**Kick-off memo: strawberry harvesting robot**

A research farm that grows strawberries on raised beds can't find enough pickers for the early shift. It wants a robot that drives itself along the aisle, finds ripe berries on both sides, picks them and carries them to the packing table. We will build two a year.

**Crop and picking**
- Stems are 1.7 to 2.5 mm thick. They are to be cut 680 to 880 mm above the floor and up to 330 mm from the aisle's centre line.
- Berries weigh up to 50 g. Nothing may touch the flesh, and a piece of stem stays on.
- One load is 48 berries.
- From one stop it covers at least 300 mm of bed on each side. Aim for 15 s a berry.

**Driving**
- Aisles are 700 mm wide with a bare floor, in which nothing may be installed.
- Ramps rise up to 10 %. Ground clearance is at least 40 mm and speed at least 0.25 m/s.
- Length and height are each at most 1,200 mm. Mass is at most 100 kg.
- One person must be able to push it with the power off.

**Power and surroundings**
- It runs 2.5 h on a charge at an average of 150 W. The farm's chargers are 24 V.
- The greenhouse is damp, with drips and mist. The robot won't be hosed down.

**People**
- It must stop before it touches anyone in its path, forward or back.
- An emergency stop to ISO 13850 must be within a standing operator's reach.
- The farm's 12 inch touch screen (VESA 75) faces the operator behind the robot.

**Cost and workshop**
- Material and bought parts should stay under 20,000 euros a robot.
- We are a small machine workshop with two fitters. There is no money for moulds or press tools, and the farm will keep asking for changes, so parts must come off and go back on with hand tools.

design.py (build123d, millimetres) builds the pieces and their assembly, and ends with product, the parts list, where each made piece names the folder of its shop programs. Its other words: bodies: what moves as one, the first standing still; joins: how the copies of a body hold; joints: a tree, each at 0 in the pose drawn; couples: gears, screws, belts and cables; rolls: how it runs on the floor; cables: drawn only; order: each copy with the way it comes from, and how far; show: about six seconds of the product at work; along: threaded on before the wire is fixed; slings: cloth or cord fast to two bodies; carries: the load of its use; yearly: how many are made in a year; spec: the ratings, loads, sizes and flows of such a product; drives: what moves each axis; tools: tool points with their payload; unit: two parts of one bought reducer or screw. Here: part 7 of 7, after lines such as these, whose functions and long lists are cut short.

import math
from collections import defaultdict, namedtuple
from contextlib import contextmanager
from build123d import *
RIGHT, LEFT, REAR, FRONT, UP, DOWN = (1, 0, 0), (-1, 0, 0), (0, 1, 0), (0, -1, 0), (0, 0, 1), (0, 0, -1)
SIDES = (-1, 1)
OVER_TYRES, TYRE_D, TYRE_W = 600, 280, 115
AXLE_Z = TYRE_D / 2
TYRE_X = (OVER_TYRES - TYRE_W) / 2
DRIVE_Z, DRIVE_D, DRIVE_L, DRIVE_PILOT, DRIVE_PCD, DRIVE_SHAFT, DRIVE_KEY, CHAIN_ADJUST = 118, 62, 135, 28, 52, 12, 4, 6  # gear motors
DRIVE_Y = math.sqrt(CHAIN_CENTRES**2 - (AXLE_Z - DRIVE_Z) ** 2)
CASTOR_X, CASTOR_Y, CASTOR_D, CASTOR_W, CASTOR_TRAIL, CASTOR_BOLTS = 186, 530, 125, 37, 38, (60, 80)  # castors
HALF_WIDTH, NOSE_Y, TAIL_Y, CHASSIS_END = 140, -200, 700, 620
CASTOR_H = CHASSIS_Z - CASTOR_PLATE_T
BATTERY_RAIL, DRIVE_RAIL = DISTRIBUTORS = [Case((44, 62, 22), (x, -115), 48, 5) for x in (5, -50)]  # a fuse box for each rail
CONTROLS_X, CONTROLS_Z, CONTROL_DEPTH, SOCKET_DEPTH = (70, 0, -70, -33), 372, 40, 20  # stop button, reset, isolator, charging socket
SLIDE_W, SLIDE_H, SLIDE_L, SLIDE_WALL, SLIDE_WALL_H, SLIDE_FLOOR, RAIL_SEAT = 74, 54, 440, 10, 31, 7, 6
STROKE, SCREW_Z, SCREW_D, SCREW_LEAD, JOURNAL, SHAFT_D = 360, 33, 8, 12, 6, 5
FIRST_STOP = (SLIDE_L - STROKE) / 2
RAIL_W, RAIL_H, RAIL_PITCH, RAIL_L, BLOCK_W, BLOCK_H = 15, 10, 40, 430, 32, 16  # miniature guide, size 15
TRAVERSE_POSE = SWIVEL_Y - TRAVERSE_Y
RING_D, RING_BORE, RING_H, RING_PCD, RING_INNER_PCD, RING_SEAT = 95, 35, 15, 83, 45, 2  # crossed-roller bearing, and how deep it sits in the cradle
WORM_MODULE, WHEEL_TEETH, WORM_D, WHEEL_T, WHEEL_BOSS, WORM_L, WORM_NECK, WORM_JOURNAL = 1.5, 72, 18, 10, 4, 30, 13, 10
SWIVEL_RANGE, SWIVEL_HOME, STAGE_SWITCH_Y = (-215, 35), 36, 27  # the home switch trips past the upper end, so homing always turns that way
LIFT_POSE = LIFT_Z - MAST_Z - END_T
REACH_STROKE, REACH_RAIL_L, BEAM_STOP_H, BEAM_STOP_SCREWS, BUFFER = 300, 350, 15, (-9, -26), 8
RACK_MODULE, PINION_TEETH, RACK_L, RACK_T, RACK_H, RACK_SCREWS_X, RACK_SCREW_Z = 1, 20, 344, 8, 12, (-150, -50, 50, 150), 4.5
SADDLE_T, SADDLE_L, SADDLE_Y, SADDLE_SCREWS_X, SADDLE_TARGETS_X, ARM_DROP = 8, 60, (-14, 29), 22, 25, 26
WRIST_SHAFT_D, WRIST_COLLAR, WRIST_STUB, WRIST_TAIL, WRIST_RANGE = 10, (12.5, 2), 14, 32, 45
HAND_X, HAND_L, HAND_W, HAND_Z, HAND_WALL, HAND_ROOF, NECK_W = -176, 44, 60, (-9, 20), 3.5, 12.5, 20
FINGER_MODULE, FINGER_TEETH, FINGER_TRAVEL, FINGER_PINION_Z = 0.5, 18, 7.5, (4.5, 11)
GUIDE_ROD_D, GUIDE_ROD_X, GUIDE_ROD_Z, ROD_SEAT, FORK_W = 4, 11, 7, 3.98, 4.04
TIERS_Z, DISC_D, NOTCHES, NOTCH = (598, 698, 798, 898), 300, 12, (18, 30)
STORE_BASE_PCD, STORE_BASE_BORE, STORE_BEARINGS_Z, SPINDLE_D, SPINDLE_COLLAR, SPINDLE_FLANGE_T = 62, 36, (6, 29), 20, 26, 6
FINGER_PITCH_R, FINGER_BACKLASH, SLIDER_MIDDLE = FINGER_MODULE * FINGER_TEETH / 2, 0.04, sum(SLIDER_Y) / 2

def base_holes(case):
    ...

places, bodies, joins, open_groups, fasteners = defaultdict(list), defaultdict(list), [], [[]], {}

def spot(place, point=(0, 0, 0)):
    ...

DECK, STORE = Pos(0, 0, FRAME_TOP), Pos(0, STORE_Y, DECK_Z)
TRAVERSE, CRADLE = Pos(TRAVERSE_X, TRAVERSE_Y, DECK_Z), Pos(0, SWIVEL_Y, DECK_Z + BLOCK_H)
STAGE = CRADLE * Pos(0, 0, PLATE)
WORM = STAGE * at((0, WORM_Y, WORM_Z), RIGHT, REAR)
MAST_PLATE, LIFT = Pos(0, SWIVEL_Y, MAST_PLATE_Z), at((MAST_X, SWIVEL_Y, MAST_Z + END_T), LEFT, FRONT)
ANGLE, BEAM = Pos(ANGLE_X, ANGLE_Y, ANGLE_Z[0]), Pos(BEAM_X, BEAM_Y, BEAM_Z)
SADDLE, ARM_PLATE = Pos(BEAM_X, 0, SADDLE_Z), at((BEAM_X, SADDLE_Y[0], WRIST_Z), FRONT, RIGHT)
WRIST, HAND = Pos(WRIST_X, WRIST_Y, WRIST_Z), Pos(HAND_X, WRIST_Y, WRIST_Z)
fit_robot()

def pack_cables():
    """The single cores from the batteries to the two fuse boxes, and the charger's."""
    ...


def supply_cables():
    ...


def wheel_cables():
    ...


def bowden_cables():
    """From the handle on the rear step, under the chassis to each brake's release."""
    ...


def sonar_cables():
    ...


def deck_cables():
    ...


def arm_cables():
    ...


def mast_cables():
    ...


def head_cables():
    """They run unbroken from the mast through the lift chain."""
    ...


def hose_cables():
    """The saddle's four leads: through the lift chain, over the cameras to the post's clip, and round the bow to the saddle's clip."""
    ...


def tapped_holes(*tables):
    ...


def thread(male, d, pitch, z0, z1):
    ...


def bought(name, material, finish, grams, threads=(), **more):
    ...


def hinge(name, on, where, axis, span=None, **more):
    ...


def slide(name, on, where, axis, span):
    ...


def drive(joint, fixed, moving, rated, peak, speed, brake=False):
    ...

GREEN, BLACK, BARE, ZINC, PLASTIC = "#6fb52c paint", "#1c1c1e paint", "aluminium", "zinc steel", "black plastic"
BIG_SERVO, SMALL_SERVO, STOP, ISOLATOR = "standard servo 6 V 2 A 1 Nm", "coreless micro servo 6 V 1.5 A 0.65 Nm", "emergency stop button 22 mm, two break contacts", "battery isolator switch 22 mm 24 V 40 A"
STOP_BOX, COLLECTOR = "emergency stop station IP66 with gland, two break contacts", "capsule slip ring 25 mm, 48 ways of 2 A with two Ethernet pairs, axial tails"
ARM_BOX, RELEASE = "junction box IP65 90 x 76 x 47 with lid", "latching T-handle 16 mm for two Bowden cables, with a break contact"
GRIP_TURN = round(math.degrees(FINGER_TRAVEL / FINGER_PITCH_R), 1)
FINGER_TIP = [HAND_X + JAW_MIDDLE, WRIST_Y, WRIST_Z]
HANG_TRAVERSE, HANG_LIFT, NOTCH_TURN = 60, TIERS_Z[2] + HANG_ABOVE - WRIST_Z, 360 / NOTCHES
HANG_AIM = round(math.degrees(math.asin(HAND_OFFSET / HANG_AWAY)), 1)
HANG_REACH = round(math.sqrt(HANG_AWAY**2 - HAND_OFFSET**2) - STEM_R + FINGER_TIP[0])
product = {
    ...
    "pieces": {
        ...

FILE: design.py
        "Distributor": bought("blade fuse box 32 V 40 A, four fused ways, with plus and minus bus and lid", "PA6", "#b9bcbc plastic", 70, tapped_holes(base_holes(BATTERY_RAIL))),
        "Charging socket": bought("panel socket 16 mm 24 V 7 A, two female contacts and a break contact", "brass C360", "nickel", 14, thread(True, 16, 1, 0, -SOCKET_DEPTH)),
        "Stop button": bought(STOP, "PA6", PLASTIC, 40, thread(True, 22, 1, 0, -CONTROL_DEPTH)),
        "Stop head": bought(STOP, "ABS", "#c0281e plastic", 15),
        "Stop station": bought(STOP_BOX, "PC", "#d8b520 plastic", 150),
        "Station head": bought(STOP_BOX, "ABS", "#c0281e plastic", 15),
        "Reset button": bought("push button 16 mm 24 V, one make contact", "PA6", "#2746a0 plastic", 15, thread(True, 16, 1, 0, -CONTROL_DEPTH)),
        "Isolator": bought(ISOLATOR, "PA6", PLASTIC, 70, thread(True, 22, 1, 0, -CONTROL_DEPTH)),
        "Isolator knob": bought(ISOLATOR, "ABS", "#232a4a plastic", 10),
        "Brake release": bought(RELEASE, "PA6", PLASTIC, 40, thread(True, 16, 1, 0, -CONTROL_DEPTH)),
        "Release handle": bought(RELEASE, "ABS", PLASTIC, 12),
        "Strawberry": bought("strawberry with its stem", "fruit", "#c81428 plastic", 20, prop=True),  # the crop, which is picked and not bought
    },
    "bodies": dict(bodies),
    "joins": joins,
    "joints": [
        *[joint for s, side in zip(SIDES, ("left", "right")) for joint in (
            hinge(side + " wheel", "frame", (s * TYRE_X, 0, AXLE_Z), RIGHT),
            hinge(side + " motor", "frame", (s * HALF_WIDTH, DRIVE_Y, DRIVE_Z), RIGHT),
            hinge(side + " castor", "frame", (s * CASTOR_X, CASTOR_Y, CASTOR_H), UP),
            hinge(side + " castor wheel", side + " castor", (s * CASTOR_X, CASTOR_Y + CASTOR_TRAIL, CASTOR_D / 2), RIGHT))],
        slide("traverse", "frame", spot(TRAVERSE, (0, TRAVERSE_POSE, RAIL_SEAT + RAIL_H)), REAR, (FIRST_STOP - TRAVERSE_POSE, FIRST_STOP + STROKE - TRAVERSE_POSE)),
        hinge("traverse screw", "frame", spot(TRAVERSE, (0, SLIDE_L, SCREW_Z)), REAR),
        hinge("swivel", "traverse", spot(STAGE, (0, 0, RING_H / 2)), UP, SWIVEL_RANGE),
        hinge("worm", "traverse", spot(WORM), RIGHT),
        slide("lift", "swivel", spot(LIFT, (0, LIFT_POSE, RAIL_SEAT + RAIL_H)), UP, (FIRST_STOP - LIFT_POSE, FIRST_STOP + STROKE - LIFT_POSE)),
        hinge("lift screw", "swivel", spot(LIFT, (0, SLIDE_L, SCREW_Z)), UP),
        slide("reach", "lift", spot(BEAM, (0, 0, RAIL_H)), LEFT, (-REACH_STROKE / 2, REACH_STROKE / 2)),
        hinge("reach pinion", "reach", spot(ARM_PLATE, (0, 0, SADDLE_T)), REAR),
        hinge("wrist", "reach", spot(WRIST), LEFT, (-WRIST_RANGE, WRIST_RANGE)),
        hinge("finger pinion", "wrist", spot(HAND, (0, 0, HAND_ROOF)), DOWN, (0, GRIP_TURN)),
        slide("blade finger", "wrist", spot(HAND, (GUIDE_ROD_X, SLIDER_MIDDLE, GUIDE_ROD_Z)), FRONT, (0, FINGER_TRAVEL)),
        slide("anvil finger", "wrist", spot(HAND, (-GUIDE_ROD_X, -SLIDER_MIDDLE, GUIDE_ROD_Z)), REAR, (0, FINGER_TRAVEL)),
        hinge("store", "frame", spot(STORE, (0, 0, STORE_BEARINGS_Z[1])), UP)],
    "couples": [
        *[{"follows": side + " motor", "drive": side + " wheel", "between": [f"Motor sprocket-{k}", f"Wheel sprocket-{k}"], "belt": f"Roller chain-{k}"} for k, side in ((1, "left"), (2, "right"))],
        *[{"follows": name + " screw", "drive": name, "ratio": -360 / SCREW_LEAD, "between": [f"Ball screw-{k}", f"Ball nut-{k}"], "unit": True} for k, name in ((1, "traverse"), (2, "lift"))],
        {"follows": "worm", "drive": "swivel", "ratio": -WHEEL_TEETH, "between": ["Worm-1", "Worm wheel-1"]},
        {"follows": "reach pinion", "drive": "reach", "ratio": -math.degrees(2 / (RACK_MODULE * PINION_TEETH)), "between": ["Reach pinion-1", "Rack-1"]},
        *[{"follows": name, "drive": "finger pinion", "ratio": math.radians(FINGER_PITCH_R), "between": [f"Slider-{k}", "Finger pinion-1"]} for k, name in ((1, "blade finger"), (2, "anvil finger"))]],
    "drives": [
        drive("left wheel", "Drive motor-1", "Drive shaft-1", 18, 36, 130, True),
        drive("right wheel", "Drive motor-2", "Drive shaft-2", 18, 36, 130, True),
        drive("traverse", "Stepper-1", "Stepper rotor-1", 100, 165, 200),
        drive("swivel", "Stepper-2", "Stepper rotor-2", 5, 10, 90),
        drive("lift", "Stepper-3", "Stepper rotor-3", 100, 165, 200, True),
        drive("reach", "Stepper-4", "Stepper rotor-4", 28, 35, 300),
        drive("wrist", "Wrist servo-1", "Wrist servo output-1", 0.5, 1, 180),
        drive("finger pinion", "Finger servo-1", "Finger servo output-1", 0.35, 0.65, 320),
        drive("store", "Store motor-1", "Store shaft-1", 2, 4, 90)],
    "tools": [{"on": "Finger-1", "at": FINGER_TIP, "payload_kg": 0.05}],
    "rolls": {"along": list(FRONT), "wheels": [["left wheel", "Tyre-1"], ["right wheel", "Tyre-2"], ["left castor wheel", "Castor tyre-1"], ["right castor wheel", "Castor tyre-2"]]},
    "carries": [{"on": [f"Leaf ring-{k}" for k in range(1, len(TIERS_Z) + 1)], "newtons": 24}],  # 48 berries of 50 g
    "slings": [["Traverse chain-1", "frame", "traverse"], ["Lift chain-1", "swivel", "lift"]],
    # Pack, 24 V 40 A, 6 mm2: two 12 V batteries, each with a 40 A fuse on its plus post and a connector; a link behind the connectors puts them in series.
    #   The charging socket hangs on the battery side of the isolator through a 7.5 A fuse, so the robot charges while it is switched off.
    # Battery rail, behind the isolator: the first fuse box feeds the contactor (30 A, 6 mm2), the converter (7.5 A, 1 mm2), the safety relay with the radio receiver and both scanners (2 A) and the motion board (2 A).
    # Drive rail, 24 V 30 A, behind the contactor: the second fuse box. Either stop button, the radio stop, a plug in the charging socket, the pulled brake release, or anything in the protective field
    #   of the front or the rear scanner (650 wide, 400 long; the cart stops in 100) opens the safety relay, which drops the contactor, and the brakes close; the reset button restarts.
    #   The release handle opens both wheel brakes by Bowden cables, without power, so that the cart can be pushed.
    #   Wheel motors (3.5 A each, 7 A peak; 10 A and 1.5 mm2 each), their encoders and brakes: a wheel driver each.
    #   Traverse, swivel, lift and reach steppers (2 A each) and the store's (1.2 A) with encoders, limit switches and the lift's brake (10 A; 1.5 mm2 from driver to driver): a stepper driver each.
    #   All seven drivers and the five sonars hang on the motion board's RS-485 bus, which has leads of its own.
    # Servo rail, 6 V 5 A, 1 mm2: the servo supply, from the drive rail (3 A fuse), through the motion board to the wrist (2 A) and finger (1.5 A) servos. The board also switches the lamp (24 V).
    # Computer rail, 12 V 8 A: the converter feeds the computer, and through it the screen, both fans, and the Ethernet switch on the mast plate with its three cameras. The computer also reads the front scanner's ranges.
    # The arm's four cables run through the traverse chain to the slip ring (two ways for each pole of the servo rail). Its Ethernet tail goes to the switch, the other three to the terminal strip in the box on the mast;
    #   from these two, each motor, brake, switch, camera and the lamp has a lead of its own. All holes in the deck are sealed.
    "cables": pack_cables() + supply_cables() + wheel_cables() + bowden_cables() + sonar_cables() + deck_cables() + arm_cables() + mast_cables() + head_cables() + hose_cables(),
    "order": open_groups[0],
    "show": [
        {"move": {"roll": 300, "traverse": -70, "lift": 40, "reach": -60}, "seconds": 1.2},
        {"move": {"reach": 140, "wrist": 20}, "seconds": 0.9},
        {"move": {"finger pinion": GRIP_TURN}, "seconds": 0.4},
        {"move": {"reach": -60, "wrist": 0}, "seconds": 0.8},
        {"move": {"swivel": -90 - HANG_AIM, "traverse": HANG_TRAVERSE, "lift": HANG_LIFT, "store": NOTCH_TURN - HANG_AIM}, "seconds": 1.4},
        {"move": {"reach": HANG_REACH}, "seconds": 0.5},
        {"move": {"finger pinion": 0}, "seconds": 0.3},
        {"move": {"reach": -60}, "seconds": 0.4},
        {"move": {"store": 2 * NOTCH_TURN - HANG_AIM}, "seconds": 0.4}],
    "spec": {
        "grams": 80000,
        "volts": 24, "watts": 150, "run_hours": 2.5,
        "size": [1047, OVER_TYRES, 1090],
        "work": [{"drive": "finger pinion", "by": "motor", "out": "blade finger", "travel": FINGER_TRAVEL, "newtons": 25, "rated": 350}],  # 10 N to grip and 15 N to cut
        "mates": [["Screen stand-1", "VESA 75"], ["Motor flange-1", "NEMA 17"]]},
}
